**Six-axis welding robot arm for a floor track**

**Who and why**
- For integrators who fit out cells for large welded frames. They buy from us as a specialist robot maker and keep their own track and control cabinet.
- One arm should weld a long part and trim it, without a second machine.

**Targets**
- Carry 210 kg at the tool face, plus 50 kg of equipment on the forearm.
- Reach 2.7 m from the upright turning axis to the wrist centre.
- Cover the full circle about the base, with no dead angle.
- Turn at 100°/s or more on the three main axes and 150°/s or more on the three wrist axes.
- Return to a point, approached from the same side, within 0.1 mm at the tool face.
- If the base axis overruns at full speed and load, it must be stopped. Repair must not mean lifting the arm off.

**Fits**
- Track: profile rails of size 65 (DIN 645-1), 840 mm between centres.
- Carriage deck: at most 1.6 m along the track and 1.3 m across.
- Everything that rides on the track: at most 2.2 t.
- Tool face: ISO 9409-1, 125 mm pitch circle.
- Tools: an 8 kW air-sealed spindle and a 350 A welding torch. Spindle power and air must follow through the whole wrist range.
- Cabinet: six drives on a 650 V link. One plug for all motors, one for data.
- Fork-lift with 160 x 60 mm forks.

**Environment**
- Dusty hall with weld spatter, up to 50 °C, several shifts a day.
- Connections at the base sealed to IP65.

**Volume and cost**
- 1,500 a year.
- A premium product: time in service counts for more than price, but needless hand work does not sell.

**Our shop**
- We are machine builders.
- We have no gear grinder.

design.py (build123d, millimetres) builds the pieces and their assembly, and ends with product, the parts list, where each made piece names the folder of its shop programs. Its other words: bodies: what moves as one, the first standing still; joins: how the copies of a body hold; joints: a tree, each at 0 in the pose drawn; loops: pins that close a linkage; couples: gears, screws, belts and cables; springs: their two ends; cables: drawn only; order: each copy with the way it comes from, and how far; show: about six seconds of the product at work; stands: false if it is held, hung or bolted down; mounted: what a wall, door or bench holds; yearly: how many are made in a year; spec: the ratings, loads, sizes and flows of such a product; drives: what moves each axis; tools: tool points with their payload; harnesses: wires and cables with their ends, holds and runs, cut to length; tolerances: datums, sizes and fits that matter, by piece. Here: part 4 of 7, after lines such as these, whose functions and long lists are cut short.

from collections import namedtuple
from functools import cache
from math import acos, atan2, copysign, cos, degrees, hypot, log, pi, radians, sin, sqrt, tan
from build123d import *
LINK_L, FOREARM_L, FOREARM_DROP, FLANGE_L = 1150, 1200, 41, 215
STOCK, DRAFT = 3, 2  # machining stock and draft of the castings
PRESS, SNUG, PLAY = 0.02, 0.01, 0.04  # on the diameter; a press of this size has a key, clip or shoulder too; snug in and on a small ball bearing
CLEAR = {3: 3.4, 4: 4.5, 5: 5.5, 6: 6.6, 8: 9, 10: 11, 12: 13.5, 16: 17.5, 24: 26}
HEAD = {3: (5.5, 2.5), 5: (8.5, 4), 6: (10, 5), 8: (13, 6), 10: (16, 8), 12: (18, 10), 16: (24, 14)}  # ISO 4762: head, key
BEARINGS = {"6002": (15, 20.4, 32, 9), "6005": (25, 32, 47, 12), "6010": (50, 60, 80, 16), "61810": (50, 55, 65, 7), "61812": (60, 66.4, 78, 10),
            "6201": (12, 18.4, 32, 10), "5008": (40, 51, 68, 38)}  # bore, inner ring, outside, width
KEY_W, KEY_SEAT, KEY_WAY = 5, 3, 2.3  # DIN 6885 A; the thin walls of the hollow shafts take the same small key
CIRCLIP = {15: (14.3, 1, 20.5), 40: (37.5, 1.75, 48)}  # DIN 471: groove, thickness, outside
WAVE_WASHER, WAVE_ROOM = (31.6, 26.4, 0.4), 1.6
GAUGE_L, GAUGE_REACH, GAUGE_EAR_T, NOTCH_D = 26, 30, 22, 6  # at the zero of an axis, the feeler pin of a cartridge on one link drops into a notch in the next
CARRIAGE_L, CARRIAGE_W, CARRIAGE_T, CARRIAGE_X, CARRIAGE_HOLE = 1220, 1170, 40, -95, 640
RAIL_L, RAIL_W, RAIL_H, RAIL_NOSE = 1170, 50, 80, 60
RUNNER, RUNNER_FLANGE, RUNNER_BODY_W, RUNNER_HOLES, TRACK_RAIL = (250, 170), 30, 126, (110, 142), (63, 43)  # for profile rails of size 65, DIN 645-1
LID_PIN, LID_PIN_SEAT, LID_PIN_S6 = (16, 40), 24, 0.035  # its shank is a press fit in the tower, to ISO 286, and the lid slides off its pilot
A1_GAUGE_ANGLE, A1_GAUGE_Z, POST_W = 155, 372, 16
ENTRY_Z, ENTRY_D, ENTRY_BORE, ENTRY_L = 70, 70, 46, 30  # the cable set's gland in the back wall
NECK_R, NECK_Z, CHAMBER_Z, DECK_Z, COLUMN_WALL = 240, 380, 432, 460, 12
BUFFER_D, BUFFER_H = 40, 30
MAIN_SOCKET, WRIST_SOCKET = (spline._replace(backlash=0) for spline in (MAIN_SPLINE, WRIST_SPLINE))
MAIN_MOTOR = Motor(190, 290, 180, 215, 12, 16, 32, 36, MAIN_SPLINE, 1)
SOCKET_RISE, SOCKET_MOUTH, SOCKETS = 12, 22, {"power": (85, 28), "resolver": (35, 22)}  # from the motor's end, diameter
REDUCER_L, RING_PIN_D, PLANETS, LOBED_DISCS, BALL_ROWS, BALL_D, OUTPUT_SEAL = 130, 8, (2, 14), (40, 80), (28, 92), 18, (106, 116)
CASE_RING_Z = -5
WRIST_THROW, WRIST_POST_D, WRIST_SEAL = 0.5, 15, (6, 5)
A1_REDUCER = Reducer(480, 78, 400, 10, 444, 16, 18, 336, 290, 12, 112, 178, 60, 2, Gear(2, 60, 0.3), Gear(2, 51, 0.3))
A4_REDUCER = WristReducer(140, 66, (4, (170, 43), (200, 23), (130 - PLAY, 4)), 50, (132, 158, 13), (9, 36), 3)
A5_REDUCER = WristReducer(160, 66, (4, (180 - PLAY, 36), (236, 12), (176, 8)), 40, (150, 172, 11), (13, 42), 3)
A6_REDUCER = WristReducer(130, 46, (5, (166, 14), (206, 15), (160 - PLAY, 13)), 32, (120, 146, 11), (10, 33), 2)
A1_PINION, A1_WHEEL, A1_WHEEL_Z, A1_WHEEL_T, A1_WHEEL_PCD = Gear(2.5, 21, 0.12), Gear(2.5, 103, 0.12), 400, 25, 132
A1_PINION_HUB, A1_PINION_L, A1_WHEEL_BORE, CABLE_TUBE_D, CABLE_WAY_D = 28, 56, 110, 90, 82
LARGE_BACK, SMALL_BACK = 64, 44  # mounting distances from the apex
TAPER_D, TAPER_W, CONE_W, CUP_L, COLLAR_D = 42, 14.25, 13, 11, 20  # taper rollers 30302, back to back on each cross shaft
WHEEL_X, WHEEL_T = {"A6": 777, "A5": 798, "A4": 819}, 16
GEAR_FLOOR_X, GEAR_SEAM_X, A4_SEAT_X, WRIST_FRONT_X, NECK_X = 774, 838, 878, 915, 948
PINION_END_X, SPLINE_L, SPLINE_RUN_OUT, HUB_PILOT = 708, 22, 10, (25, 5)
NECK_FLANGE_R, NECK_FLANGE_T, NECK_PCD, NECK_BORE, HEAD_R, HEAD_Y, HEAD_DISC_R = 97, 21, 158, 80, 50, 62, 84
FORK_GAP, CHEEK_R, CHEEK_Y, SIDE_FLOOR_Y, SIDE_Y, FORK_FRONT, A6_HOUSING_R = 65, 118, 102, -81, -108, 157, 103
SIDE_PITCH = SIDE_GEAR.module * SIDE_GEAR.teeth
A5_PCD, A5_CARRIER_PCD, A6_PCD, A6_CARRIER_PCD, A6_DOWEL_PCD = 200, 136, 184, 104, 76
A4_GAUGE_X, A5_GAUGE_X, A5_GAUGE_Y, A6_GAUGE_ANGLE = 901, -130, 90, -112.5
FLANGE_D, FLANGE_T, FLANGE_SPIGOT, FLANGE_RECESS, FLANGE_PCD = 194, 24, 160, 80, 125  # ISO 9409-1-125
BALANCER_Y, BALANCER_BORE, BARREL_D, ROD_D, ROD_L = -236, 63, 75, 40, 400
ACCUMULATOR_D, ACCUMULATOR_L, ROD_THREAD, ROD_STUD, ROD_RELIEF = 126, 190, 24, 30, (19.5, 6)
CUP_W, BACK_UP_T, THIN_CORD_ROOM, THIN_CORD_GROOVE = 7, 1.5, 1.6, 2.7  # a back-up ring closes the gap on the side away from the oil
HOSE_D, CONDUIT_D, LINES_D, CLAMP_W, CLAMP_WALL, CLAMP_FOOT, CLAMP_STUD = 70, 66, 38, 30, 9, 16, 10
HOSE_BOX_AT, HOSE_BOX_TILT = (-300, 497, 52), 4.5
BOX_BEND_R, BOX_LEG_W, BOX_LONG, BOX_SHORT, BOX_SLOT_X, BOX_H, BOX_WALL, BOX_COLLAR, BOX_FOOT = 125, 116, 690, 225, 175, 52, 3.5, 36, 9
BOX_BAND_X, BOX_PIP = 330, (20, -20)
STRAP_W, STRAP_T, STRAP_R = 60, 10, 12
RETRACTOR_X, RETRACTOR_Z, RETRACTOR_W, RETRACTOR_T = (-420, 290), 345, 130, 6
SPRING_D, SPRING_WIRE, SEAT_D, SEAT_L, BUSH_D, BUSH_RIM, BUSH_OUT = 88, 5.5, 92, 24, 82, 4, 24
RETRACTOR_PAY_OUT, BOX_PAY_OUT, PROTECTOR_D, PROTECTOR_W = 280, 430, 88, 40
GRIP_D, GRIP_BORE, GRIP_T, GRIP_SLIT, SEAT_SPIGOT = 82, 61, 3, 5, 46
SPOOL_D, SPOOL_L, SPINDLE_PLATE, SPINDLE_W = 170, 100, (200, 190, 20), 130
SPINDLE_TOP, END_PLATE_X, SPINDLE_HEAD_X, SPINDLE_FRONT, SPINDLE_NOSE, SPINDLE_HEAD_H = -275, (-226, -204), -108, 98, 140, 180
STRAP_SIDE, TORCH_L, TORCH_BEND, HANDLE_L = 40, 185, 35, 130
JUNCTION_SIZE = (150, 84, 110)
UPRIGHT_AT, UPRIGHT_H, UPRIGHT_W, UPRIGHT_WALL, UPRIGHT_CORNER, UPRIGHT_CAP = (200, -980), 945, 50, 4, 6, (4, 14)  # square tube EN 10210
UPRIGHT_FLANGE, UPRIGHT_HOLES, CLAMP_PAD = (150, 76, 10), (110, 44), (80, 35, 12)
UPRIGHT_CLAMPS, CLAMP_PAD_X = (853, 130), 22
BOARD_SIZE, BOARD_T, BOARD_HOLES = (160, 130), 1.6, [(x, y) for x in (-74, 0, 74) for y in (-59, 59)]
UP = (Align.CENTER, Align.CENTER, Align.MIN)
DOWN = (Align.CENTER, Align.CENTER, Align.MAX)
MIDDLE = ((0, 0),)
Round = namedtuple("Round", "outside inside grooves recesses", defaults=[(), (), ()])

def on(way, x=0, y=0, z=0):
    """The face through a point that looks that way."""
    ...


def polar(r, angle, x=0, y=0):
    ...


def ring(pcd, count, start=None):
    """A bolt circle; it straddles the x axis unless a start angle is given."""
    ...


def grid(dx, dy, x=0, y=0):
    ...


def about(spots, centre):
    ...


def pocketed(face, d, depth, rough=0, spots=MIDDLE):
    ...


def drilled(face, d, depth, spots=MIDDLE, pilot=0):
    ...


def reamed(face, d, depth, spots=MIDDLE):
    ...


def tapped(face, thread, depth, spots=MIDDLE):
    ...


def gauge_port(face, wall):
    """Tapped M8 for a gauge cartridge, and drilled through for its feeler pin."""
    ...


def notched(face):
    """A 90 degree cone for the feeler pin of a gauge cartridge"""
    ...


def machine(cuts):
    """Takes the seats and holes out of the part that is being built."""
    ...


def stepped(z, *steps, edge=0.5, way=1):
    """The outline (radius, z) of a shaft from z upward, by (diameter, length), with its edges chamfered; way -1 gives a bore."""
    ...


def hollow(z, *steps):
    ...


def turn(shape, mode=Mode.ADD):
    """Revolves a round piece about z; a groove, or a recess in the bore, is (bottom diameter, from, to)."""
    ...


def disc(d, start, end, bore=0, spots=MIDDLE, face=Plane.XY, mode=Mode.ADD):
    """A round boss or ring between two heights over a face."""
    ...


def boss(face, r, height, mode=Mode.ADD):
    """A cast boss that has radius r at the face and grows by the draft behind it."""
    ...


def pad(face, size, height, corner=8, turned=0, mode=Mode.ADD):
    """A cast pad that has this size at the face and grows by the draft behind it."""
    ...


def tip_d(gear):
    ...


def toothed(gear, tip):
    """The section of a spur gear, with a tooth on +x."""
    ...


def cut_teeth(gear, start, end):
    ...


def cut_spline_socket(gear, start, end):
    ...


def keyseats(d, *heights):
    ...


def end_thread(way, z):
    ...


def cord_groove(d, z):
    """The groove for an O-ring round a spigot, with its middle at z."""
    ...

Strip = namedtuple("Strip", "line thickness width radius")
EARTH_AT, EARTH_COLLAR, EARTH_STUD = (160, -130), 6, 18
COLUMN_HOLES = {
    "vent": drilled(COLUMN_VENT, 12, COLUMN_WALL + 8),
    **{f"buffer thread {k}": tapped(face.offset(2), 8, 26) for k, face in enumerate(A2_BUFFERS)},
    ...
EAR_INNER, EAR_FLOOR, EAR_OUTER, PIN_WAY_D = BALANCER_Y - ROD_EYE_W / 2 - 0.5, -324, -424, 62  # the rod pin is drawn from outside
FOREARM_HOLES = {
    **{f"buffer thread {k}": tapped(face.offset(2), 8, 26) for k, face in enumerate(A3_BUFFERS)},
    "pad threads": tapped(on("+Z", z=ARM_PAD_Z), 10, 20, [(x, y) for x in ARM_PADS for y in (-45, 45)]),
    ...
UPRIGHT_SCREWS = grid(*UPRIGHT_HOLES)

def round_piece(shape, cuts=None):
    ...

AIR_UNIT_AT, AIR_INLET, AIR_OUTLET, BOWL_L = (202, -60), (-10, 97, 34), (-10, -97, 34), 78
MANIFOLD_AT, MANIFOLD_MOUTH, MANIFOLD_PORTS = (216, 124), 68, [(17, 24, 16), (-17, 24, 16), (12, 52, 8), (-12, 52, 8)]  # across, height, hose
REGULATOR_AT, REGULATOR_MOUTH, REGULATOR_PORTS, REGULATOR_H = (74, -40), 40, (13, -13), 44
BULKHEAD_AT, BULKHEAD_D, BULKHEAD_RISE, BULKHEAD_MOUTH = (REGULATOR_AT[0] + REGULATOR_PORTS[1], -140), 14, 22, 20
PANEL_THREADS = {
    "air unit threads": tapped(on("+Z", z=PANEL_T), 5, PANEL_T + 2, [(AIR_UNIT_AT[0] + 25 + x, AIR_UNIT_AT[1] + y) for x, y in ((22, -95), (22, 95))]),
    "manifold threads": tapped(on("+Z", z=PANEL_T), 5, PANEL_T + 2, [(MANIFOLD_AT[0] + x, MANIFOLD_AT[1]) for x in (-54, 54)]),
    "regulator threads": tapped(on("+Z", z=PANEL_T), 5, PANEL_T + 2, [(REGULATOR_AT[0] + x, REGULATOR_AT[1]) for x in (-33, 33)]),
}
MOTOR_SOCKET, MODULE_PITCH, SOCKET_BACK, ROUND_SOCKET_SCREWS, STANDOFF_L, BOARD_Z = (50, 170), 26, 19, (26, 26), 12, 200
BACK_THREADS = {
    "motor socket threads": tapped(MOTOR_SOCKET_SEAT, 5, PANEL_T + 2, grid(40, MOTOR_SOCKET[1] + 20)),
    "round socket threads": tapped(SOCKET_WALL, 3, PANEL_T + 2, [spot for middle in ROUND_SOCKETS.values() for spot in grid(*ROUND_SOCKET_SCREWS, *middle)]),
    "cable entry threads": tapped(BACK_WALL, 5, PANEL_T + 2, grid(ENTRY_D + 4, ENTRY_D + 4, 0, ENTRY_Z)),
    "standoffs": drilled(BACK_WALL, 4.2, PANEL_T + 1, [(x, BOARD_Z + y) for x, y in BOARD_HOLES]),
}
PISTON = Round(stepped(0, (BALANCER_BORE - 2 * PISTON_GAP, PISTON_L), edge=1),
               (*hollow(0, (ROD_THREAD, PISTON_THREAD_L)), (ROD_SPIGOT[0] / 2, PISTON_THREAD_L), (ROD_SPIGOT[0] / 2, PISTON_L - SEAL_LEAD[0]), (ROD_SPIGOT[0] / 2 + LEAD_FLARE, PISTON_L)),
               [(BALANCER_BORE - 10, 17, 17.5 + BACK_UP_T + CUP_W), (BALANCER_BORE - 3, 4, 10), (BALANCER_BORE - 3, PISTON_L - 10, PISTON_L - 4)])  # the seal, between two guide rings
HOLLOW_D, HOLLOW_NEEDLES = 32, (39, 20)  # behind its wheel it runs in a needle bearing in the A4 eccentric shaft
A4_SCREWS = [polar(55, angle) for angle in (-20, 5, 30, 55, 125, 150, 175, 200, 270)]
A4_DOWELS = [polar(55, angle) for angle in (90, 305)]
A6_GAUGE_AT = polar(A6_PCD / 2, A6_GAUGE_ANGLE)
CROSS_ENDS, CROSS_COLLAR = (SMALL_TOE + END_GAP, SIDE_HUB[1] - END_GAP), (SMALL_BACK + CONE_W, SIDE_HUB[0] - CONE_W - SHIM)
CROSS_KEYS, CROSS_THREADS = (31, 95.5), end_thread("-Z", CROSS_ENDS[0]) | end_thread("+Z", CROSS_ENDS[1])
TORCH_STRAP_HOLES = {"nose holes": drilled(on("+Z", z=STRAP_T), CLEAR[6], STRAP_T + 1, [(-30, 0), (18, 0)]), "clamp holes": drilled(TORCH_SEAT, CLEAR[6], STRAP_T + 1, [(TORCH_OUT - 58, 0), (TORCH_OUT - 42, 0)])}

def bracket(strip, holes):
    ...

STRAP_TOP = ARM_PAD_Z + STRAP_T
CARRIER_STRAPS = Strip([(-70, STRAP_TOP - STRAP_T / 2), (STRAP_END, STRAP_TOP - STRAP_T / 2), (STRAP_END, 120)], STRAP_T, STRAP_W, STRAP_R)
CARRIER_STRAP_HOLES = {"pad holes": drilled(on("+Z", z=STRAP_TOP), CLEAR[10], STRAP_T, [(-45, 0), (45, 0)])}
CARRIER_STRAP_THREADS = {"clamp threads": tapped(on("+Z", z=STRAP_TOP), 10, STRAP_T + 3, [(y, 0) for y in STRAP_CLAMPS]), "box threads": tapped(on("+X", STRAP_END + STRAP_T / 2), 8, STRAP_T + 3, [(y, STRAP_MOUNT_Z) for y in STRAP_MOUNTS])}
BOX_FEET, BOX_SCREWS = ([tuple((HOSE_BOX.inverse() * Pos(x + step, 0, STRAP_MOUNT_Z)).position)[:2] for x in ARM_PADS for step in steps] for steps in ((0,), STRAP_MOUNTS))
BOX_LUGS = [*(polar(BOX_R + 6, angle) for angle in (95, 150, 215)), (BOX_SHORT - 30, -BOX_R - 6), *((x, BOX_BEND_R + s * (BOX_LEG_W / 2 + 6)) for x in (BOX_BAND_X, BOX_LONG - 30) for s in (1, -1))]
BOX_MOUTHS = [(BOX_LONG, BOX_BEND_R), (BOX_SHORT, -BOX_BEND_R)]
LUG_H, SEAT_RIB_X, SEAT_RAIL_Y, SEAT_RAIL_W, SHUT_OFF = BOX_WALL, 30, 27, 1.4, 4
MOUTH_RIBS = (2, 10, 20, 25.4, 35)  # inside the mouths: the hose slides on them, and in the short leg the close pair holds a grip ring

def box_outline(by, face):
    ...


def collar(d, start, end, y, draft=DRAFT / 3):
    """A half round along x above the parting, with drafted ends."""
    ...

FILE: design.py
@cache
def box_half(wall):
    """One half of the J-shaped hose box above its parting; with a wall, the room inside it."""
    with BuildPart() as half:
        extrude(box_outline(wall, Plane.XY), BOX_H - wall, taper=DRAFT)
        fillet(half.faces().sort_by(Axis.Z)[-1].edges(), 30 - wall)
        for x, y in BOX_MOUTHS:
            collar(SEAT_D + 2 + 2 * (BOX_WALL - wall), x - 50, x - wall, y)
            collar(HOSE_D + 4 if wall else GRIP_D + 2 * BOX_WALL, x - 10, x + BOX_COLLAR + 2 + wall, y, SHUT_OFF)
            grooves = [(GRIP_D + 0.4, a + 0.5, b - 0.5) for a, b in zip((-10, *MOUTH_RIBS), (*MOUTH_RIBS, BOX_COLLAR + 6))]
            for d, start, end in grooves if wall else [(SEAT_D + 8, rib, rib + 3) for rib in (14, BOX_COLLAR - 6)]:
                collar(d, x + start, x + end, y)
        if wall:  # the rails on which the spring seat slides, and the rib that stops it; the hose passes between them
            crest, length = sqrt((SEAT_D / 2 + 0.3) ** 2 - (SEAT_RAIL_Y - SEAT_RAIL_W / 2) ** 2), BOX_PAY_OUT + 2 * SEAT_L
            for s in (1, -1):
                pad(on("-Z", SEAT_RIB_X - 1.5 + length / 2, BOX_BEND_R + s * SEAT_RAIL_Y, crest), (length, SEAT_RAIL_W), BOX_H - crest, 0.5, mode=Mode.SUBTRACT)
            pad(on("-Z", SEAT_RIB_X - 1.35, BOX_BEND_R, HOSE_D / 2 + 1), (2, 2 * SEAT_RAIL_Y + 6), BOX_H - HOSE_D / 2, 0.5, mode=Mode.SUBTRACT)
    return half.part


@cache
def box_skin(lid):
    with BuildPart() as skin:
        add(box_half(0))
        for x, y in BOX_LUGS:
            boss(on("+Z", x, y, LUG_H), 9, LUG_H)
        if lid:
            for y in (-14, 14):
                pad(on("+Z", 320, BOX_BEND_R + y, BOX_H + 3), (620, 2.6), 4, 1)
            for x in (BOX_BAND_X - 12, BOX_BAND_X + 12, 620):
                pad(on("+Z", x, BOX_BEND_R, BOX_H + 4), (2.6, 50), 5, 1)
            for x, y in grid(24, BOX_LEG_W - 14, BOX_BAND_X, BOX_BEND_R):  # gussets beside the middle lugs
                pad(on("+Z", x, y, BOX_H - 8), (1.2, 22), BOX_H - 8, 0.5)
            boss(on("+Z", *BOX_PIP, BOX_H + 2), 10, 3)
            boss(on("-Z", *BOX_PIP, BOX_H), 7, 3, Mode.SUBTRACT)
        else:
            for x, y in BOX_FEET:
                pad(on("+Z", x, y, BOX_H + BOX_FOOT), (STRAP_W, 28), 24, 12, HOSE_BOX_TILT)
    return skin.part


def box_holes(lid):
    with BuildPart() as holes:
        disc(CLEAR[5], 0, LUG_H + 1, spots=BOX_LUGS)
        if not lid:
            disc(CLEAR[8], BOX_H, BOX_H + BOX_FOOT + 1, spots=BOX_SCREWS)
            for x, y in BOX_FEET:
                pad(on("+Z", x, y, BOX_H + BOX_FOOT - BOX_WALL), (STRAP_W - 2 * BOX_WALL, 28 - 2 * BOX_WALL), 24, 8, HOSE_BOX_TILT)
    return holes.part


def box_shell(lid):
    with BuildPart() as shell:
        add(box_skin(lid))
        add([box_half(BOX_WALL), box_holes(lid)], mode=Mode.SUBTRACT)
        if lid:
            mirror(about=Plane.XY, mode=Mode.REPLACE)
    return shell.part


def make_hose_box_tray():
    return box_shell(False)


def make_hose_box_lid():
    return box_shell(True)


RETRACTOR_FLOOR = STRAP_TOP + RETRACTOR_T / 2
RETRACTOR = Strip([(RETRACTOR_X[0], RETRACTOR_Z + 72), (RETRACTOR_X[0], RETRACTOR_FLOOR), (RETRACTOR_X[1], RETRACTOR_FLOOR), (RETRACTOR_X[1], RETRACTOR_Z + 72)], RETRACTOR_T, RETRACTOR_W, 9)
GUIDE_ROD_D, GUIDE_RODS = 20, grid(60, 96)
RETRACTOR_END = on("-X", RETRACTOR_X[0] - RETRACTOR_T / 2, 0, RETRACTOR_Z)
RETRACTOR_L = RETRACTOR_X[1] - RETRACTOR_X[0] - RETRACTOR_T
RETRACTOR_SPRING_L, BOX_SPRING_L = RETRACTOR_L - SEAT_L - 2 * BUSH_RIM, BOX_LONG - BOX_WALL - SEAT_RIB_X - SEAT_L - 0.5
RETRACTOR_HOLES = {
    "hose ways": drilled(RETRACTOR_END, BUSH_D, RETRACTOR_L + 2 * RETRACTOR_T),
    "rod holes": drilled(RETRACTOR_END, CLEAR[8], RETRACTOR_L + 2 * RETRACTOR_T, [(y, -z) for y, z in GUIDE_RODS]),
    "pad holes": drilled(on("+Z", z=STRAP_TOP + RETRACTOR_T), CLEAR[10], RETRACTOR_T, FOREARM_HOLES["pad threads"].spots),
}
GUIDE_ROD_HOLES = {"rear thread": tapped(on("-Z"), 8, 18), "front thread": tapped(on("+Z", z=RETRACTOR_L), 8, 18)}
# A slit ring is sprung into a corrugation of each hose. The seat is pressed over it and keeps it shut; the floor of its counterbore passes on the spring's force
SPRING_SEAT = Round(stepped(0, (SEAT_D, SEAT_L), (SPRING_D - 2 * SPRING_WIRE - 1, SEAT_SPIGOT), edge=1), hollow(0, (GRIP_D - 0.08, GRIP_T + 0.3), (HOSE_D, SEAT_L + SEAT_SPIGOT - GRIP_T - 0.3)))
HOSE_BUSH = Round(stepped(-BUSH_RIM, (SEAT_D, BUSH_RIM), (BUSH_D - 0.4, RETRACTOR_T + BUSH_OUT), edge=1), stepped(-BUSH_RIM, (HOSE_D + 3, BUSH_RIM + RETRACTOR_T + BUSH_OUT), edge=2, way=-1))
HOSE_ARM_TIP, HOSE_ARM_W, HOSE_ARM_LEAN = (150, 28), 48, 58

HOSE_ARM_SEAT = on("+Z", *HOSE_ARM_TIP, STRAP_T).rotated((0, 0, HOSE_ARM_LEAN))
HOSE_ARM_THREADS = {"clamp thread": tapped(HOSE_ARM_SEAT, 10, STRAP_T + 3)}
# The upright rides on the carriage: its arm passes under the track's cable cover
UPRIGHT_ARM_L = -UPRIGHT_AT[1] - CARRIAGE_W / 2 - UPRIGHT_FLANGE[2] - UPRIGHT_W / 2
UPRIGHT_SEATS = [Plane((0, UPRIGHT_W / 2, UPRIGHT_CLAMPS[0]), x_dir=(0, 0, 1), z_dir=(0, 1, 0)), Plane((UPRIGHT_W / 2, -CLAMP_PAD_X, UPRIGHT_CLAMPS[1]), x_dir=(0, -1, 0), z_dir=(1, 0, 0))]
CLAMP_PAD_THREADS = {"clamp thread": tapped(on("+Z", CLAMP_PAD_X, 0, CLAMP_PAD[2]), 10, CLAMP_PAD[2] + 3)}
JUNCTION_T, JUNCTION_AT, JUNCTION_CLAMP = 10, (-5, 55), (150, 85)
JUNCTION_SCREWS = grid(JUNCTION_SIZE[0] + 14, JUNCTION_SIZE[1] - 24, *JUNCTION_AT)
JUNCTION_THREADS = {"box threads": tapped(on("+Z", z=JUNCTION_T), 5, JUNCTION_T + 2, JUNCTION_SCREWS), "clamp thread": tapped(on("+Z", z=JUNCTION_T), 10, JUNCTION_T + 3, [JUNCTION_CLAMP])}


def make_carrier_strap():
    return bracket(CARRIER_STRAPS, CARRIER_STRAP_HOLES | CARRIER_STRAP_THREADS)


def make_retractor_frame():
    return bracket(RETRACTOR, RETRACTOR_HOLES)


def make_guide_rod():
    with BuildPart() as rod:
        disc(GUIDE_ROD_D, 0, RETRACTOR_L)
        machine(GUIDE_ROD_HOLES)
    return rod.part


def make_spring_seat():
    return round_piece(SPRING_SEAT)


def make_grip_ring():
    return slit_ring(GRIP_BORE, GRIP_D, GRIP_T, GRIP_SLIT)


def make_hose_bush():
    return round_piece(HOSE_BUSH)


def spring(length):
    with BuildPart() as coil:
        disc(SPRING_D, 0, length, SPRING_D - 2 * SPRING_WIRE)
    return coil.part


def make_retractor_spring():
    return spring(RETRACTOR_SPRING_L)


def make_box_spring():
    return spring(BOX_SPRING_L)


def make_hose_arm():
    with BuildPart() as arm:
        with BuildSketch():
            SlotCenterPoint(Vector(HOSE_ARM_TIP) / 2, HOSE_ARM_TIP, HOSE_ARM_W)
            with Locations(*COLUMN_HOLES["hose arm threads"].spots):
                Circle(CLEAR[10] / 2, mode=Mode.SUBTRACT)
        extrude(amount=STRAP_T)
        machine(HOSE_ARM_THREADS)
    return arm.part


def make_junction_plate():
    with BuildPart() as plate:
        with BuildSketch() as plan:
            Polygon((-105, -18), (95, -18), (185, 55), (185, 110), (-105, 110), align=None)
            fillet(plan.vertices(), 14)
            with Locations(*FOREARM_HOLES["bracket threads"].spots):
                Circle(CLEAR[8] / 2, mode=Mode.SUBTRACT)
        extrude(amount=JUNCTION_T)
        machine(JUNCTION_THREADS)
    return plate.part


def square_tube(length):
    with BuildPart() as tube:
        with BuildSketch():
            RectangleRounded(UPRIGHT_W, UPRIGHT_W, UPRIGHT_CORNER)
            RectangleRounded(UPRIGHT_W - 2 * UPRIGHT_WALL, UPRIGHT_W - 2 * UPRIGHT_WALL, UPRIGHT_CORNER - UPRIGHT_WALL, mode=Mode.SUBTRACT)
        extrude(amount=length)
    return tube.part


def make_upright():
    return square_tube(UPRIGHT_H)


def make_upright_arm():
    return square_tube(UPRIGHT_ARM_L)


def make_upright_flange():
    with BuildPart() as flange:
        with BuildSketch():
            RectangleRounded(*UPRIGHT_FLANGE[:2], 8)
            with Locations(*UPRIGHT_SCREWS, *MIDDLE):  # the middle hole vents the arm
                Circle(CLEAR[10] / 2, mode=Mode.SUBTRACT)
        extrude(amount=UPRIGHT_FLANGE[2])
    return flange.part


def make_clamp_pad():
    with BuildPart() as piece:
        Box(*CLAMP_PAD, align=UP)
        machine(CLAMP_PAD_THREADS)
    return piece.part


def make_resolver_board():
    with BuildPart() as board:
        Box(*BOARD_SIZE, BOARD_T, align=UP)
        disc(3.2, 0, BOARD_T, spots=BOARD_HOLES, mode=Mode.SUBTRACT)
    return board.part


# ================================================================ standard parts
def hexagon(flats, start, end, mode=Mode.ADD):
    with BuildSketch(Plane.XY.offset(start)) as section:
        RegularPolygon(flats / 2, 6, major_radius=False)
    extrude(section.sketch, end - start, mode=mode)


def cap_screw(d, length):
    with BuildPart() as screw:
        turn(Round(stepped(-length, (d, length), (HEAD[d][0], d), edge=d / 16)))
        hexagon(HEAD[d][1], 0.45 * d, d, Mode.SUBTRACT)
    return screw.part


def anchor_bolt():
    with BuildPart() as bolt:
        turn(Round(stepped(-100, (24, 101), edge=1)))
        hexagon(36, 0, 15)
    return bolt.part


def lock_nut(d, flats, height):
    with BuildPart() as nut:
        hexagon(flats, 0, height)
        disc(0.9 * flats, height, height + 0.3 * d)
        disc(d, 0, 2 * height, mode=Mode.SUBTRACT)
    return nut.part


def earth_stud():
    with BuildPart() as post:
        turn(Round(stepped(-EARTH_STUD, (8, EARTH_STUD + EARTH_COLLAR + 12))))
        hexagon(17, 0, EARTH_COLLAR)
    return post.part


def plain_ring(bore, d, width):
    with BuildPart() as piece:
        disc(d, 0, width, bore)
    return piece.part


def dowel(d, length):
    return round_piece(Round(stepped(0, (d, length), edge=d / 10)))


def lid_pin(d, length):
    return round_piece(Round(stepped(0, (d + LID_PIN_S6, LID_PIN_SEAT - 1), (d - PLAY, length - LID_PIN_SEAT + 1), edge=d / 10)))


SHANK_S6 = 0.03  # ISO 286, over 6 up to 10


def diamond_pin(d):
    """Its shank is a press fit in H7. Its upper half is relieved along x, and bears on two narrow lands, which are drawn flat"""
    with BuildPart() as pin:
        add(dowel(d + SHANK_S6, 20))
        with BuildSketch(Plane.XY.offset(9.5)):
            Circle(d)
            Polygon(*((s * x, s * y) for s in (1, -1) for x, y in ((0.3 * d, 0), (0.3, d / 2 - PRESS), (-0.3, d / 2 - PRESS))), align=None, mode=Mode.SUBTRACT)
        extrude(amount=11, mode=Mode.SUBTRACT)
    return pin.part


def circlip(d):
    groove, thickness, outside = CIRCLIP[d]
    with BuildPart() as clip:
        disc(outside, 0, thickness, groove)
        Box(outside, d / 6, 3 * thickness, align=(Align.MIN, Align.CENTER, Align.CENTER), mode=Mode.SUBTRACT)
    return clip.part


def parallel_key(length):
    with BuildPart() as key:
        with BuildSketch():
            SlotOverall(length, KEY_W)
        extrude(amount=KEY_W)
        chamfer(key.edges().filter_by(Axis.Z, reverse=True), 0.3)
    return key.part


def raceway(size, gap):
    """The line between the inner ring and the balls, which are drawn as one with the outer ring."""
    _, land, _, width = BEARINGS[size]
    return tuple((land / 2 + gap - depth, share * width) for depth, share in ((0, 0.25), (1, 0.35), (1, 0.65), (0, 0.75)))


def inner_ring(size):
    bore, land, _, width = BEARINGS[size]
    return round_piece(Round(((land / 2, 0), *raceway(size, 0), (land / 2, width)), ((bore / 2, 0), (bore / 2, width))))


def outer_ring(size):
    _, land, outside, width = BEARINGS[size]
    return round_piece(Round(stepped(0, (outside, width), edge=0.3), ((land / 2 + 2, 0), *raceway(size, 0.05), (land / 2 + 2, width))))


def bearing_cone():
    """Inner ring and taper rollers are drawn as one; the back face stands on z = 0."""
    return round_piece(Round(((13.5, 0), (13.5, 2), (19, 2), (19, TAPER_W - CUP_L), (17, CONE_W)), hollow(0, (15, CONE_W))))


def bearing_cup():
    return round_piece(Round(stepped(TAPER_W - CUP_L, (TAPER_D, CUP_L)), ((19 + PLAY, TAPER_W - CUP_L), (17 + PLAY, CONE_W), (17, TAPER_W))))


def slit_ring(bore, d, width, slit):
    with BuildPart() as band:
        disc(d, 0, width, bore)
        Box(d, slit, 3 * width, align=(Align.MIN, Align.CENTER, Align.CENTER), mode=Mode.SUBTRACT)
    return band.part


def lip_seal(bore, d, width):
    r, out, wall = bore / 2, d / 2, min(1, width / 7)
    return round_piece(Round(((out, 0), (out, width)), ((r + 0.5 * wall, 0), (r - 0.2, width - 2 * wall), (r + 0.5 * wall, width - wall), (r + 1.8 * wall, width - wall),
                                                        (r + 1.8 * wall, 2 * wall), (out - 1.5 * wall, 2 * wall), (out - 1.5 * wall, width))))


def piston_seal():
    r, out = PISTON.grooves[0][0] / 2, BALANCER_BORE / 2
    lips = (((r + out) / 2, CUP_W / 2), (out - 1, CUP_W))
    return round_piece(Round(((out - 0.1, 0), (out - 0.1, CUP_W / 2), (out + 0.3, CUP_W)), ((r, 0), (r, CUP_W / 2), (r - 0.3, CUP_W), (r + 1, CUP_W), *lips)))


def wave_washer():
    outside, bore, thickness = WAVE_WASHER
    wave = (WAVE_ROOM + 0.2 - thickness) / 2  # it presses a tenth into each side
    rims = [Edge.make_spline([(*polar(d / 2, a), wave - 0.1 + wave * cos(radians(3 * a))) for a in range(0, 360, 10)], periodic=True) for d in (bore, outside)]
    with BuildPart() as washer:
        extrude(Face.make_surface_from_curves(*rims), thickness, dir=(0, 0, 1))
    return washer.part


def o_ring(bore, cord):
    with BuildPart() as seal:
        Torus((bore + cord) / 2, cord / 2)
    return seal.part


def screw_plug(head=5):
    with BuildPart() as plug:
        turn(Round(stepped(-12, (12, 12), (19, head))))
        hexagon(6, head - 6, head, Mode.SUBTRACT)
    return plug.part


def breather():
    with BuildPart() as vent:
        turn(Round(stepped(-5, (5, 5), (6.5, 6))))
        hexagon(8, 0, 4)
    return vent.part


def grease_nipple():
    with BuildPart() as nipple:
        turn(Round(stepped(-5.5, (6, 5.5), (4.5, 6.5), (6.5, 4), edge=1)))
        hexagon(7, 0, 3)
    return nipple.part


def oil_plug():
    with BuildPart() as plug:
        turn(Round(stepped(-8, (10, 8), edge=0.6)))
        hexagon(5, -4, 0, Mode.SUBTRACT)
    return plug.part


def end_cap():
    with BuildPart() as cap:
        disc(PIN_WAY_D + 0.3, -7, 0)
        disc(PIN_WAY_D - 5, -7, -2, mode=Mode.SUBTRACT)
    return cap.part


def stop_buffer():
    return round_piece(Round(stepped(-20, (8, 20), (BUFFER_D, BUFFER_H), edge=1)))


def capped_nipple(d, length):
    with BuildPart() as nipple:
        turn(Round(stepped(-d, (d, d), (d + 3, 9), (d + 7, length - 9))))
        hexagon(d + 6, 0, 6)
    return nipple.part


def gauge_cartridge():
    with BuildPart() as cartridge:
        add(capped_nipple(8, GAUGE_L))
        turn(Round(stepped(-GAUGE_REACH, (4, GAUGE_REACH), edge=1.5)))  # the sprung feeler pin, drawn back
    return cartridge.part


def pressure_gauge():
    with BuildPart() as gauge:
        turn(Round(stepped(-12, (12, 24), (52, 24), edge=1)))
        hexagon(19, 0, 12)
        disc(46, 34, 36, mode=Mode.SUBTRACT)
    return gauge.part


def accumulator():
    with BuildPart() as vessel:
        with BuildSketch(Plane.XZ) as half:
            with BuildLine():
                r, foot, head = ACCUMULATOR_D / 2, 18, ACCUMULATOR_L - 12
                ThreePointArc((r - 18, foot), (r, (foot + head) / 2), (r - 18, head))
                Polyline((r - 18, head), (0, head), (0, foot), (r - 18, foot))
            make_face()
            fillet(half.vertices().group_by(Axis.X)[-1], 38)
        revolve(axis=Axis.Z)
        turn(Round(stepped(-14, (18, 14), (30, 70), (ACCUMULATOR_D - 4, 24), (ACCUMULATOR_D + 2, 8), (26, ACCUMULATOR_L - 102), edge=1)))
        hexagon(41, 0, 14)
    return vessel.part


def hose_clamp(d):
    """A clamp on a stud; the hose runs along x."""
    middle = CLAMP_FOOT + d / 2
    with BuildPart() as clamp:
        disc(10, -CLAMP_STUD, 0)  # its halves, which are screwed shut over the hose, are drawn as one
        Box(CLAMP_W - 2, 34, CLAMP_FOOT + 4, align=UP)
        disc(d + 2 * CLAMP_WALL, -CLAMP_W / 2, CLAMP_W / 2, face=on("+X", z=middle))
        with Locations((0, 0, middle)):
            Box(CLAMP_W - 10, d + 2 * CLAMP_WALL + 14, 18)
        with Locations(on("+X", z=middle).location):
            add(round_piece(Round(stepped(-CLAMP_W / 2, (d, CLAMP_W), edge=3, way=-1))), mode=Mode.SUBTRACT)
    return clamp.part


# ================================================================ servomotors: flange on z = 0, shaft toward +z, insides
SHAFT_END = {"thread": tapped(on("+Z", z=MAIN_MOTOR.shaft), 10, 24)}


def motor_journal(motor):
    return 5 * round(tip_d(motor.spline) / 5 + 1.1)


def socket_face(motor, kind):
    return on("+Y" if motor.hand > 0 else "-Y", motor.side / 2 + SOCKET_RISE, motor.hand * SOCKET_MOUTH, SOCKETS[kind][0] - motor.length)


def motor_housing(motor):
    side, end = motor.side - 8, -motor.length
    with BuildPart() as housing:
        with BuildSketch() as section:
            Rectangle(side, side)
            with Locations(*grid(motor.side, motor.side)):
                RectangleRounded(2 * motor.notch, 2 * motor.notch, motor.screw + 2, mode=Mode.SUBTRACT)
        extrude(section.sketch, end)
        chamfer(housing.edges().group_by(Axis.Z)[0], 3)
        for z in (end + 60, end + 110, -45):  # joints of the end shields
            with BuildSketch(Plane.XY.offset(z)):
                Rectangle(motor.side, motor.side)
                Rectangle(side - 3, side - 3, mode=Mode.SUBTRACT)
            extrude(amount=2, mode=Mode.SUBTRACT)
        with BuildSketch():
            RectangleRounded(motor.side, motor.side, motor.screw)
            with Locations(*ring(motor.pcd, 4)):
                Circle(CLEAR[motor.screw] / 2, mode=Mode.SUBTRACT)
        extrude(amount=-motor.flange)
        turn(Round(stepped(-1, (motor.spigot - SNUG, 5))))
        disc(0.55 * side, end - 4, end)
        disc(9, end - 3, end, spots=ring(0.8 * side, 4, 0))
        for kind, (_, d) in SOCKETS.items():
            mouth = socket_face(motor, kind)
            disc(d, -SOCKET_MOUTH - d / 2, 0, face=mouth)
            with Locations((side / 2, 0, mouth.origin.Z)):
                Box(2 * SOCKET_RISE + 8, d - 2, d - 2)
            disc(d - 5, -12, 0, d - 10, face=mouth, mode=Mode.SUBTRACT)
        journal = motor_journal(motor)
        turn(Round(stepped(end + 6, (side - 44, 86), (2 * journal, 18), (side - 22, motor.length - 138), (2 * journal, 18), (journal + 1, 16), edge=0)), Mode.SUBTRACT)
    return housing.part


def motor_stator(motor):
    with BuildPart() as stator:
        turn(Round(stepped(114 - motor.length, (motor.side - 38, 16), (motor.side - 30, motor.length - 178), (motor.side - 38, 16), edge=3), hollow(114 - motor.length, (motor.side / 2 + 2, motor.length - 146))))
    return stator.part


def motor_brake(motor):
    return round_piece(Round(stepped(46 - motor.length, (motor.side - 64, 8), (motor.side - 72, 4), (motor.side - 52, 34)), hollow(46 - motor.length, (motor_journal(motor) + 0.5, 46))))


def motor_resolver(motor):
    return round_piece(Round(stepped(6 - motor.length, (motor.side - 52, 4), (52, 24)), hollow(6 - motor.length, (20.5, 28))))


def motor_bearing(motor):
    return plain_ring(motor_journal(motor), 2 * motor_journal(motor), 18)


def motor_rotor(motor):
    journal, pilot = motor_journal(motor) - PLAY, motor.shaft - SPLINE_L - SPLINE_RUN_OUT
    end = [(tip_d(motor.spline), motor.shaft - 5)] if motor is MAIN_MOTOR else [(HUB_PILOT[0] - PLAY, pilot - 5), (tip_d(motor.spline), motor.shaft - pilot)]
    with BuildPart() as rotor:
        turn(Round(stepped(10 - motor.length, (20, 30), (journal, 70.1), (journal + 8, 19.9), (motor.side / 2, motor.length - 178), (journal + 8, 19.9), (journal, 33.1), *end)))
        cut_teeth(motor.spline, 5 if motor is MAIN_MOTOR else motor.shaft - SPLINE_L - 1, motor.shaft)
        if motor is MAIN_MOTOR:
            machine(SHAFT_END)
    return rotor.part


# ================================================================ two-stage cycloidal reducers: seat on z = 0, output toward +z, insides
def crank_r(unit):
    return unit.sun.module * (unit.sun.teeth + unit.planet.teeth) / 2


def cam_d(unit):
    return round(0.7 * crank_r(unit))


def race_d(unit):
    return unit.spigot - 18


def reduction(unit):
    return 1 + unit.pins * unit.planet.teeth / unit.sun.teeth


def output_threads(unit):
    return {"threads": tapped(on("+Z", z=REDUCER_L - unit.back), 16, 32, ring(unit.out_pcd, unit.out_count))}


def reducer_case(unit):
    back, (first, last) = -unit.back, LOBED_DISCS
    with BuildPart() as case:
        turn(Round(stepped(back, (unit.spigot - PLAY, unit.back), (unit.flange_d, unit.flange_t), (unit.spigot - 2, OUTPUT_SEAL[1] - unit.back - unit.flange_t), edge=1),
                   hollow(back, (race_d(unit), first), (2 * unit.pin_r, last - first), (race_d(unit), OUTPUT_SEAL[1] - last)), [cord_groove(unit.spigot, CASE_RING_Z)]))
        disc(RING_PIN_D, back + first + 1, back + last - 1, spots=ring(2 * unit.pin_r, unit.pins, 0))
        disc(CLEAR[unit.screw], 0, unit.flange_t, spots=ring(unit.pcd, unit.count), mode=Mode.SUBTRACT)
        if unit is A1_REDUCER:
            disc(48, 16, unit.flange_t - 14, spots=ring(unit.flange_d, unit.count, 0), mode=Mode.SUBTRACT)
            machine({"notch": notched(on("+X", z=NECK_Z - A1_GAUGE_Z).rotated((0, 0, -A1_GAUGE_ANGLE)).offset(unit.flange_d / 2))})
    return case.part


def reducer_carrier(unit):
    back, (first, last) = -unit.back, LOBED_DISCS
    with BuildPart() as carrier:
        turn(Round(stepped(back + PLANETS[1] + 2, (unit.carrier - PLAY, REDUCER_L - PLANETS[1] - 2), edge=1)))
        with Locations(*((0, 0, back + row) for row in BALL_ROWS)):
            Torus(unit.carrier / 2 + 4, BALL_D / 2 + PLAY, mode=Mode.SUBTRACT)
        with BuildSketch(Plane.XY.offset(back + first)):
            Circle(unit.carrier / 2)
            with Locations(*ring(2 * crank_r(unit), 3)):
                Circle(cam_d(unit) / 2 - unit.throw - 0.5, mode=Mode.SUBTRACT)
        extrude(amount=last - first, mode=Mode.SUBTRACT)
        disc(cam_d(unit) - 14, back, back + last + 14, spots=ring(2 * crank_r(unit), 3, 0), mode=Mode.SUBTRACT)
        disc(unit.bore, back, back + (REDUCER_L if unit is A1_REDUCER else last), mode=Mode.SUBTRACT)
        if unit is A1_REDUCER:
            disc(unit.bore + 12, back + 24, back + 32, mode=Mode.SUBTRACT)
            disc(6, 0, unit.carrier, face=on("+X", z=back + OUTPUT_SEAL[0] - 3), mode=Mode.SUBTRACT)  # lets the oil above the seal run to the base's drain
        machine(output_threads(unit))
    return carrier.part


def reducer_bearing(unit):
    """The outer race and its balls; the inner race is ground in the carrier."""
    with BuildPart() as bearing:
        disc(race_d(unit), -12, 12, unit.carrier + 18)
        with PolarLocations(unit.carrier / 2 + 4, 24):
            Sphere(BALL_D / 2, rotation=(0, 90, 0))
    return bearing.part


def reducer_seal(unit):
    return lip_seal(unit.carrier, race_d(unit), OUTPUT_SEAL[1] - OUTPUT_SEAL[0])


def lobed_disc(unit):
    def flank(t):
        centre = Vector(polar(unit.pin_r, t)) - Vector(polar(unit.throw, unit.pins * t))
        normal = (Vector(polar(unit.pin_r, t)) - Vector(polar(unit.throw * unit.pins, unit.pins * t))).normalized()
        return centre - normal * (RING_PIN_D / 2 + 0.2)

    step = 360 / (unit.pins - 1)
    arcs = [(-0.1, 0, 0.1), (0.1, 0.18, 0.27), (0.27, 0.5, 0.73), (0.73, 0.82, 0.9)]
    with BuildPart() as wheel:
        extrude(Face(Wire([Edge.make_three_point_arc(*(flank((k + t) * step) for t in arc)) for k in range(unit.pins - 1) for arc in arcs])), (LOBED_DISCS[1] - LOBED_DISCS[0]) / 2 - 1, dir=(0, 0, 1))
        disc(cam_d(unit), 0, REDUCER_L, spots=ring(2 * crank_r(unit), 6, 0), mode=Mode.SUBTRACT)
        disc(unit.bore + 8, 0, REDUCER_L, mode=Mode.SUBTRACT)
    return wheel.part


def crankshaft(unit):
    back, (first, last) = -unit.back, LOBED_DISCS
    with BuildPart() as crank:
        extrude(Pos(0, 0, back + PLANETS[0]) * toothed(unit.planet, tip_d(unit.planet) - 0.6), PLANETS[1] - PLANETS[0], dir=(0, 0, 1))
        disc(cam_d(unit) - 14 - PLAY, back + PLANETS[1], back + last + 13)
        for start, side in ((first + 0.1, 1), ((first + last) / 2 + 0.1, -1)):
            disc(cam_d(unit) - 2 * PLAY, back + start, back + start + (last - first) / 2 - 0.2, spots=[(side * unit.throw, 0)])
    return crank.part


def wheel_threads():
    return {"threads": tapped(on("-Z", z=NECK_Z - A1_WHEEL_Z), 8, 11, ring(A1_WHEEL_PCD, 6))}


def centre_gear():
    back, seat, bore = -A1_REDUCER.back, NECK_Z - A1_WHEEL_Z, A1_REDUCER.bore - PLAY
    with BuildPart() as gear:
        turn(Round(stepped(seat - 6, (A1_WHEEL_BORE - PLAY, 6), (150, 11), (bore, back - seat + 13.1), (bore + 11, 7.8), (bore, 6))))
        machine(wheel_threads())
        extrude(Pos(0, 0, back + PLANETS[0]) * toothed(A1_REDUCER.sun, tip_d(A1_REDUCER.sun)), PLANETS[1] - PLANETS[0], dir=(0, 0, 1))
        disc(CABLE_TUBE_D + 6, seat - 6, REDUCER_L, mode=Mode.SUBTRACT)
    return gear.part


def input_gear(unit, flange):
    """The sun gear on its shaft, whose socket takes a motor that has its flange at this height."""
    start, sun, hub = flange + 5, PLANETS[0] - 1 - unit.back, MAIN_MOTOR.shaft - 1.5
    with BuildPart() as gear:
        turn(Round(stepped(start, (44, hub), (30 - PLAY, sun - start - hub), (unit.bore - 2 * PLAY, LOBED_DISCS[0] - 3), edge=0.2)))
        extrude(Pos(0, 0, sun) * toothed(unit.sun, tip_d(unit.sun)), PLANETS[1] + 0.8, dir=(0, 0, 1))
        cut_spline_socket(MAIN_SOCKET, start, flange + MAIN_MOTOR.shaft + 0.2)
        disc(27.5, start, flange + MAIN_MOTOR.shaft + 0.2, mode=Mode.SUBTRACT)
    return gear.part


# ================================================================ wrist reducers: the carrier's face on z = 0, insides
CASE_CUTS = {
    A4_REDUCER: {"threads": tapped(on("+Z", z=NECK_X - A4_SEAT_X), 8, 17, ring(NECK_PCD, 16)), "notch": notched(on("+Y", 0, A4_REDUCER.case[1][0] / 2, A4_GAUGE_X - A4_SEAT_X))},
    A5_REDUCER: {"holes": drilled(on("-Z"), CLEAR[8], A5_REDUCER.length, ring(A5_PCD, 16))},
    A6_REDUCER: {"holes": drilled(on("-Z"), CLEAR[8], A6_REDUCER.length, ring(A6_PCD, 16)), "gauge thread": gauge_port(on("+Z", A6_GAUGE_AT[0], -A6_GAUGE_AT[1], FLANGE_L - FLANGE_T - FORK_FRONT), 15)},
}
CARRIER_CUTS = {
    A4_REDUCER: {"threads": tapped(on("-Z"), 10, 20, [(x, -y) for x, y in A4_SCREWS]), "pin holes": reamed(on("-Z"), 10, 11, [(x, -y) for x, y in A4_DOWELS])},
    A5_REDUCER: {"holes": drilled(on("-Z"), CLEAR[10], A5_REDUCER.length, ring(A5_CARRIER_PCD, 12)), "recess": pocketed(on("-Z", z=-4), 54, 7)},
    A6_REDUCER: {"threads": tapped(on("-Z"), 10, 18, ring(A6_CARRIER_PCD, 12)), "pin holes": reamed(on("-Z"), 10, 11, ring(A6_DOWEL_PCD, 2, 0))},
}
CASE_RINGS = {A4_REDUCER: [], A5_REDUCER: [(180, 33)], A6_REDUCER: [(160, 40)]}  # spigot and height of the O-ring
A6_FACE_X = FLANGE_L - FLANGE_T
A6_APEX = A6_FACE_X - 2 * SIDE_PITCH
A4_WHEEL_Z, A5_BEVEL_Z = WHEEL_X["A4"] - A4_SEAT_X, LARGE_BACK - HEAD_Y
# each eccentric shaft, and the diameter and height of its keyseat
ECCENTRIC_SHAFTS = {
    A4_REDUCER: (Round(stepped(A4_WHEEL_Z, (45.05, WHEEL_T), (A4_REDUCER.bore + SNUG, 11), (A4_REDUCER.bore - PLAY, 53 - A4_WHEEL_Z - WHEEL_T)),
                       hollow(A4_WHEEL_Z, (34, WHEEL_T + 1), (HOLLOW_NEEDLES[0] - PRESS, HOLLOW_NEEDLES[1]), (40, 63 - A4_WHEEL_Z - WHEEL_T - HOLLOW_NEEDLES[1]))), 45, A4_WHEEL_Z + WHEEL_T / 2),
    A5_REDUCER: (Round(stepped(A5_BEVEL_Z - 24, (30 + PRESS, 24), (A5_REDUCER.bore - PLAY, 62))), 30, A5_BEVEL_Z - 12),
    A6_REDUCER: (Round(stepped(2, (A6_REDUCER.bore - PLAY, A6_APEX - SMALL_BACK - 2), (15 + PRESS, SMALL_BACK - CROSS_ENDS[0]))), 15, A6_APEX - CROSS_KEYS[0]),
}
A6_SHAFT_THREAD = end_thread("+Z", A6_APEX - CROSS_ENDS[0])


def disc_room(unit):
    """The middle between the two rows of rollers, and the height that each disc has."""
    gap = unit.rows[1] - unit.rows[0] - unit.race[2]
    return unit.rows[1] - gap / 2, gap / 2 - 1


def wrist_bearing(unit):
    return plain_ring(*unit.race)  # a row of taper rollers


def wrist_seal(unit):
    return lip_seal(unit.carrier, unit.carrier + 2 * WRIST_SEAL[0], WRIST_SEAL[1])


def wrist_case(unit):
    with BuildPart() as case:
        turn(Round(stepped(*unit.case), grooves=[cord_groove(*seat) for seat in CASE_RINGS[unit]]))
        disc(unit.carrier + 1, 0, unit.length + 1, mode=Mode.SUBTRACT)
        disc(unit.carrier + 2 * WRIST_SEAL[0], 0, unit.case[0] + WRIST_SEAL[1], mode=Mode.SUBTRACT)
        disc(unit.bore, 0, 2 * unit.length, mode=Mode.SUBTRACT)
        for z in unit.rows:
            disc(unit.race[1], z, z + unit.race[2], mode=Mode.SUBTRACT)
        machine(CASE_CUTS[unit])
    return case.part


def wrist_carrier(unit):
    middle, height = disc_room(unit)
    with BuildPart() as carrier:
        turn(Round(stepped(0, (unit.carrier - PLAY, unit.length)), grooves=[(unit.race[0] - PLAY, z - PLAY, z + unit.race[2] + PLAY) for z in unit.rows]))
        if unit is A5_REDUCER:
            disc(NECK_BORE + 6 - PLAY, -3.5, 0)
        with BuildSketch(Plane.XY.offset(middle)):
            Circle(unit.carrier / 2)
            with Locations(*ring(unit.carrier - 24, 12)):
                Circle(WRIST_POST_D / 2, mode=Mode.SUBTRACT)
        extrude(amount=height, both=True, mode=Mode.SUBTRACT)
        disc(unit.bore, -4, unit.length, mode=Mode.SUBTRACT)
        machine(CARRIER_CUTS[unit])
    return carrier.part


def wrist_disc(unit):
    height = disc_room(unit)[1]
    with BuildPart() as wheel:
        disc(unit.carrier - 0.4, 0, height - 1, unit.bore + 10)  # its fine lobes are left off
        disc(WRIST_POST_D + 2 * WRIST_THROW + 0.2, 0, height, spots=ring(unit.carrier - 24, 12), mode=Mode.SUBTRACT)
    return wheel.part


def eccentric_shaft(unit):
    (shape, d, key), (middle, height) = ECCENTRIC_SHAFTS[unit], disc_room(unit)
    with BuildPart() as shaft:
        turn(shape)
        for start, side in ((middle - height, 1), (middle, -1)):
            disc(unit.bore + 10 - 2 * PLAY, start + 0.1, start + height - 0.1, unit.bore - 4, [(side * WRIST_THROW, 0)])
        machine(keyseats(d, key) | (A6_SHAFT_THREAD if unit is A6_REDUCER else {}))
    return shaft.part


# ================================================================ bought fittings and tools
def block(size, corner, x=0, y=0, z=0, mode=Mode.ADD):
    with BuildSketch(on("+Z", x, y, z)) as plan:
        RectangleRounded(size[0], size[1], corner)
    extrude(plan.sketch, size[2], mode=mode)


def motor_socket():
    with BuildPart() as socket:
        block((MOTOR_SOCKET[0] + 8, MOTOR_SOCKET[1] + 34, 6), 5)
        block((*MOTOR_SOCKET, 30 + SOCKET_BACK), 5, z=-SOCKET_BACK)
        block((MOTOR_SOCKET[0] - 8, MOTOR_SOCKET[1] - 8, 14), 3, z=16, mode=Mode.SUBTRACT)
        for k in range(6):
            block((34, 22, 10), 2, y=(k - 2.5) * MODULE_PITCH, z=16)
            disc(4, 18, 26, spots=[(x, (k - 2.5) * MODULE_PITCH + y) for x in (-10, 0, 10) for y in (-5, 5)], mode=Mode.SUBTRACT)
        disc(CLEAR[5], 0, 6, spots=BACK_THREADS["motor socket threads"].spots, mode=Mode.SUBTRACT)
    return socket.part


def round_socket():
    with BuildPart() as socket:
        block((34, 34, 3), 4)
        disc(23, -SOCKET_BACK, 22)
        disc(19, 8, 22, mode=Mode.SUBTRACT)
        disc(CLEAR[3], 0, 3, spots=grid(*ROUND_SOCKET_SCREWS), mode=Mode.SUBTRACT)
    return socket.part


def cable_entry():
    with BuildPart() as gland:
        block((ENTRY_D + 20, ENTRY_D + 20, 6), 8)
        disc(ENTRY_D, -ENTRY_L, 0)
        turn(Round(stepped(-ENTRY_L, (ENTRY_BORE, ENTRY_L + 6), edge=8, way=-1)), Mode.SUBTRACT)  # its rubber inserts, which close round each cable, are drawn as one bore
        disc(CLEAR[5], 0, 6, spots=about(BACK_THREADS["cable entry threads"].spots, (0, ENTRY_Z)), mode=Mode.SUBTRACT)
    return gland.part


def runner_block():
    """Its flange lies on z = 0, and the rail runs along x."""
    with BuildPart() as runner:
        block((RUNNER[0] - 70, RUNNER[1], RUNNER_FLANGE), 3)
        block((RUNNER[0], RUNNER_BODY_W - 8, RAIL_H - 2), 6, z=2)
        with Locations((0, 0, RAIL_H)):
            Box(RUNNER[0], *TRACK_RAIL, align=DOWN, mode=Mode.SUBTRACT)
        disc(CLEAR[12], 0, RUNNER_FLANGE, spots=grid(*RUNNER_HOLES), mode=Mode.SUBTRACT)
    return runner.part


def tube_plug():
    bore = UPRIGHT_W - 2 * UPRIGHT_WALL + PLAY
    with BuildPart() as plug:
        block((UPRIGHT_W, UPRIGHT_W, UPRIGHT_CAP[0]), UPRIGHT_CORNER)
        fillet(plug.edges().group_by(Axis.Z)[-1], 2)
        block((bore, bore, -UPRIGHT_CAP[1]), UPRIGHT_WALL)  # its ribs are drawn as one
    return plug.part

def air_unit():
    """Filter, regulator and fine filter on their bracket; x points up the panel."""
    with BuildPart() as unit:
        block((46, 206, 6), 4, x=32)
        for y in (-56, 0, 56):
            block((50, 54, 54), 6, 25, y, 6)
        disc(24, AIR_OUTLET[1] - 13, AIR_INLET[1] + 13, face=on("+Y", 25, 0, 34))
        for port, d in ((AIR_INLET, 22), (AIR_OUTLET, 18)):
            disc(d, 0, 25 - port[0], face=on("+X", *port))
        for y in (-56, 56):
            with Locations(on("-X", 0, y, 34).location):
                add(round_piece(Round(stepped(-5, (48, 19), (44, BOWL_L - 26), (16, 12), edge=4))))
        disc(36, 0, 26, face=on("+X", 50, 0, 34))
        disc(42, 60, 76, spots=[(25, 0)])
        disc(36, 74, 76, spots=[(25, 0)], mode=Mode.SUBTRACT)
        disc(CLEAR[5], 0, 6, spots=about(PANEL_THREADS["air unit threads"].spots, AIR_UNIT_AT), mode=Mode.SUBTRACT)
    return unit.part


def valve_manifold():
    with BuildPart() as manifold:
        block((122, 64, 6), 4)
        block((94, 64, 38), 3, z=6)
        for y, z, hose in MANIFOLD_PORTS:
            disc(hose + 6, 0, MANIFOLD_MOUTH, face=on("-X", 0, y, z))
        for y in (-16, 16):
            block((88, 28, 26), 3, y=y, z=40)
        for x, y in grid(44, 32):  # the valves' handles
            disc(18, 66, 72, spots=[(x, y)])
            block((34, 8, 10), 3, x, y, 72)
        disc(CLEAR[5], 0, 6, spots=about(PANEL_THREADS["manifold threads"].spots, MANIFOLD_AT), mode=Mode.SUBTRACT)
    return manifold.part


def regulator():
    """It sets the spindle's sealing air; its gauge stands on the left."""
    with BuildPart() as unit:
        block((80, 40, 6), 4)
        block((52, 52, REGULATOR_H - 6), 6, z=6)
        disc(24, REGULATOR_H, REGULATOR_H + 28)
        disc(16, 0, REGULATOR_MOUTH, spots=[(x, BULKHEAD_RISE) for x in REGULATOR_PORTS], face=on("-Y"))
        disc(12, 0, 48, face=on("+Y", z=BULKHEAD_RISE))
        disc(40, 12, 36, spots=[(0, 52)])
        disc(34, 34, 36, spots=[(0, 52)], mode=Mode.SUBTRACT)
        disc(CLEAR[5], 0, 6, spots=about(PANEL_THREADS["regulator threads"].spots, REGULATOR_AT), mode=Mode.SUBTRACT)
    return unit.part


def regulator_knob():
    with BuildPart() as knob:
        turn(Round(stepped(REGULATOR_H, (34, 8), (48, 28), edge=3)))
        disc(24, REGULATOR_H, REGULATOR_H + 28, mode=Mode.SUBTRACT)
        disc(6, REGULATOR_H, REGULATOR_H + 36, spots=ring(50, 12), mode=Mode.SUBTRACT)
    return knob.part


def bulkhead_elbow():
    with BuildPart() as elbow:
        disc(BULKHEAD_D, -BULKHEAD_MOUTH, BULKHEAD_RISE + 7)
        hexagon(19, 0, 6)
        disc(12, 0, BULKHEAD_MOUTH, face=on("+Y", z=BULKHEAD_RISE))
    return elbow.part


def bulkhead_nut():
    with BuildPart() as nut:
        hexagon(19, 0, 5)
        disc(BULKHEAD_D, 0, 5, mode=Mode.SUBTRACT)
    return nut.part


JUNCTION_AIR = {way: on("-Y", x, -JUNCTION_SIZE[1] / 2 - 13, z) for way, x, z in (("in", -22, 18), ("out", 56, 50))}
JUNCTION_SOCKETS = {kind: on("-Y", -52, -JUNCTION_SIZE[1] / 2 - 13, height) for kind, height in (("power", 26), ("sensors", 68))}


def junction_box():
    length, width, height = JUNCTION_SIZE
    with BuildPart() as box:
        block((length, width, 22), 9, z=height - 22)
        fillet(box.edges().group_by(Axis.Z)[-1], 4)
        block((length - 3, width - 3, height - 22), 8)
        block((length + 28, width - 8, 4), 5)
        for face, d in zip(JUNCTION_SOCKETS.values(), (28, 22)):
            disc(d, -16, 0, face=face)
            disc(d - 5, -12, 0, d - 10, face=face, mode=Mode.SUBTRACT)
        for face in JUNCTION_AIR.values():
            disc(12, -16, 0, face=face)
        disc(9, height - 3, height, spots=grid(length - 22, width - 22), mode=Mode.SUBTRACT)
        disc(CLEAR[5], 0, 4, spots=about(JUNCTION_SCREWS, JUNCTION_AT), mode=Mode.SUBTRACT)
    return box.part


SPINDLE_NOSE_FACE = Plane((SPINDLE_NOSE, STRAP_SIDE, SPINDLE_W / 2), x_dir=(0, 0, 1), z_dir=(1, 0, 0))
SPINDLE_AXIS = on("+X", z=SPINDLE_W / 2)
SPINDLE_CLAMP = Plane((-140, SPINDLE_W / 2, 22), x_dir=(0, 0, 1), z_dir=(0, 1, 0))
SPINDLE_PORTS = {kind: (on("-Z", x, y, 146), d) for kind, x, y, d in (("power", -156, 116, 28), ("sensors", -124, 122, 22), ("air", -134, 90, 12))}
SPINDLE_THREADS = {"side": tapped(SPINDLE_CLAMP, 10, 14)}
NOSE_THREADS = {"nose": tapped(SPINDLE_NOSE_FACE, 6, 14, TORCH_STRAP_HOLES["nose holes"].spots)}
END_PLATE_THREADS = {"eye": tapped(on("-X", END_PLATE_X[0], 42, 8), 12, 22)}


def spindle_end_plate():
    with BuildPart() as plate:
        with BuildSketch(on("+X", END_PLATE_X[0], 0, 30)):
            RectangleRounded(SPINDLE_W + 8, SPINDLE_W, 14)
        extrude(amount=END_PLATE_X[1] - END_PLATE_X[0])
        for z in (-14, 36, 72):  # silencers of the release cylinder
            with Locations(on("+Y", sum(END_PLATE_X) / 2, SPINDLE_W / 2 + 3, z).location):
                add(round_piece(Round(stepped(0, (18, 7), (13, 16), edge=1.5))))
        machine(END_PLATE_THREADS)
    return plate.part
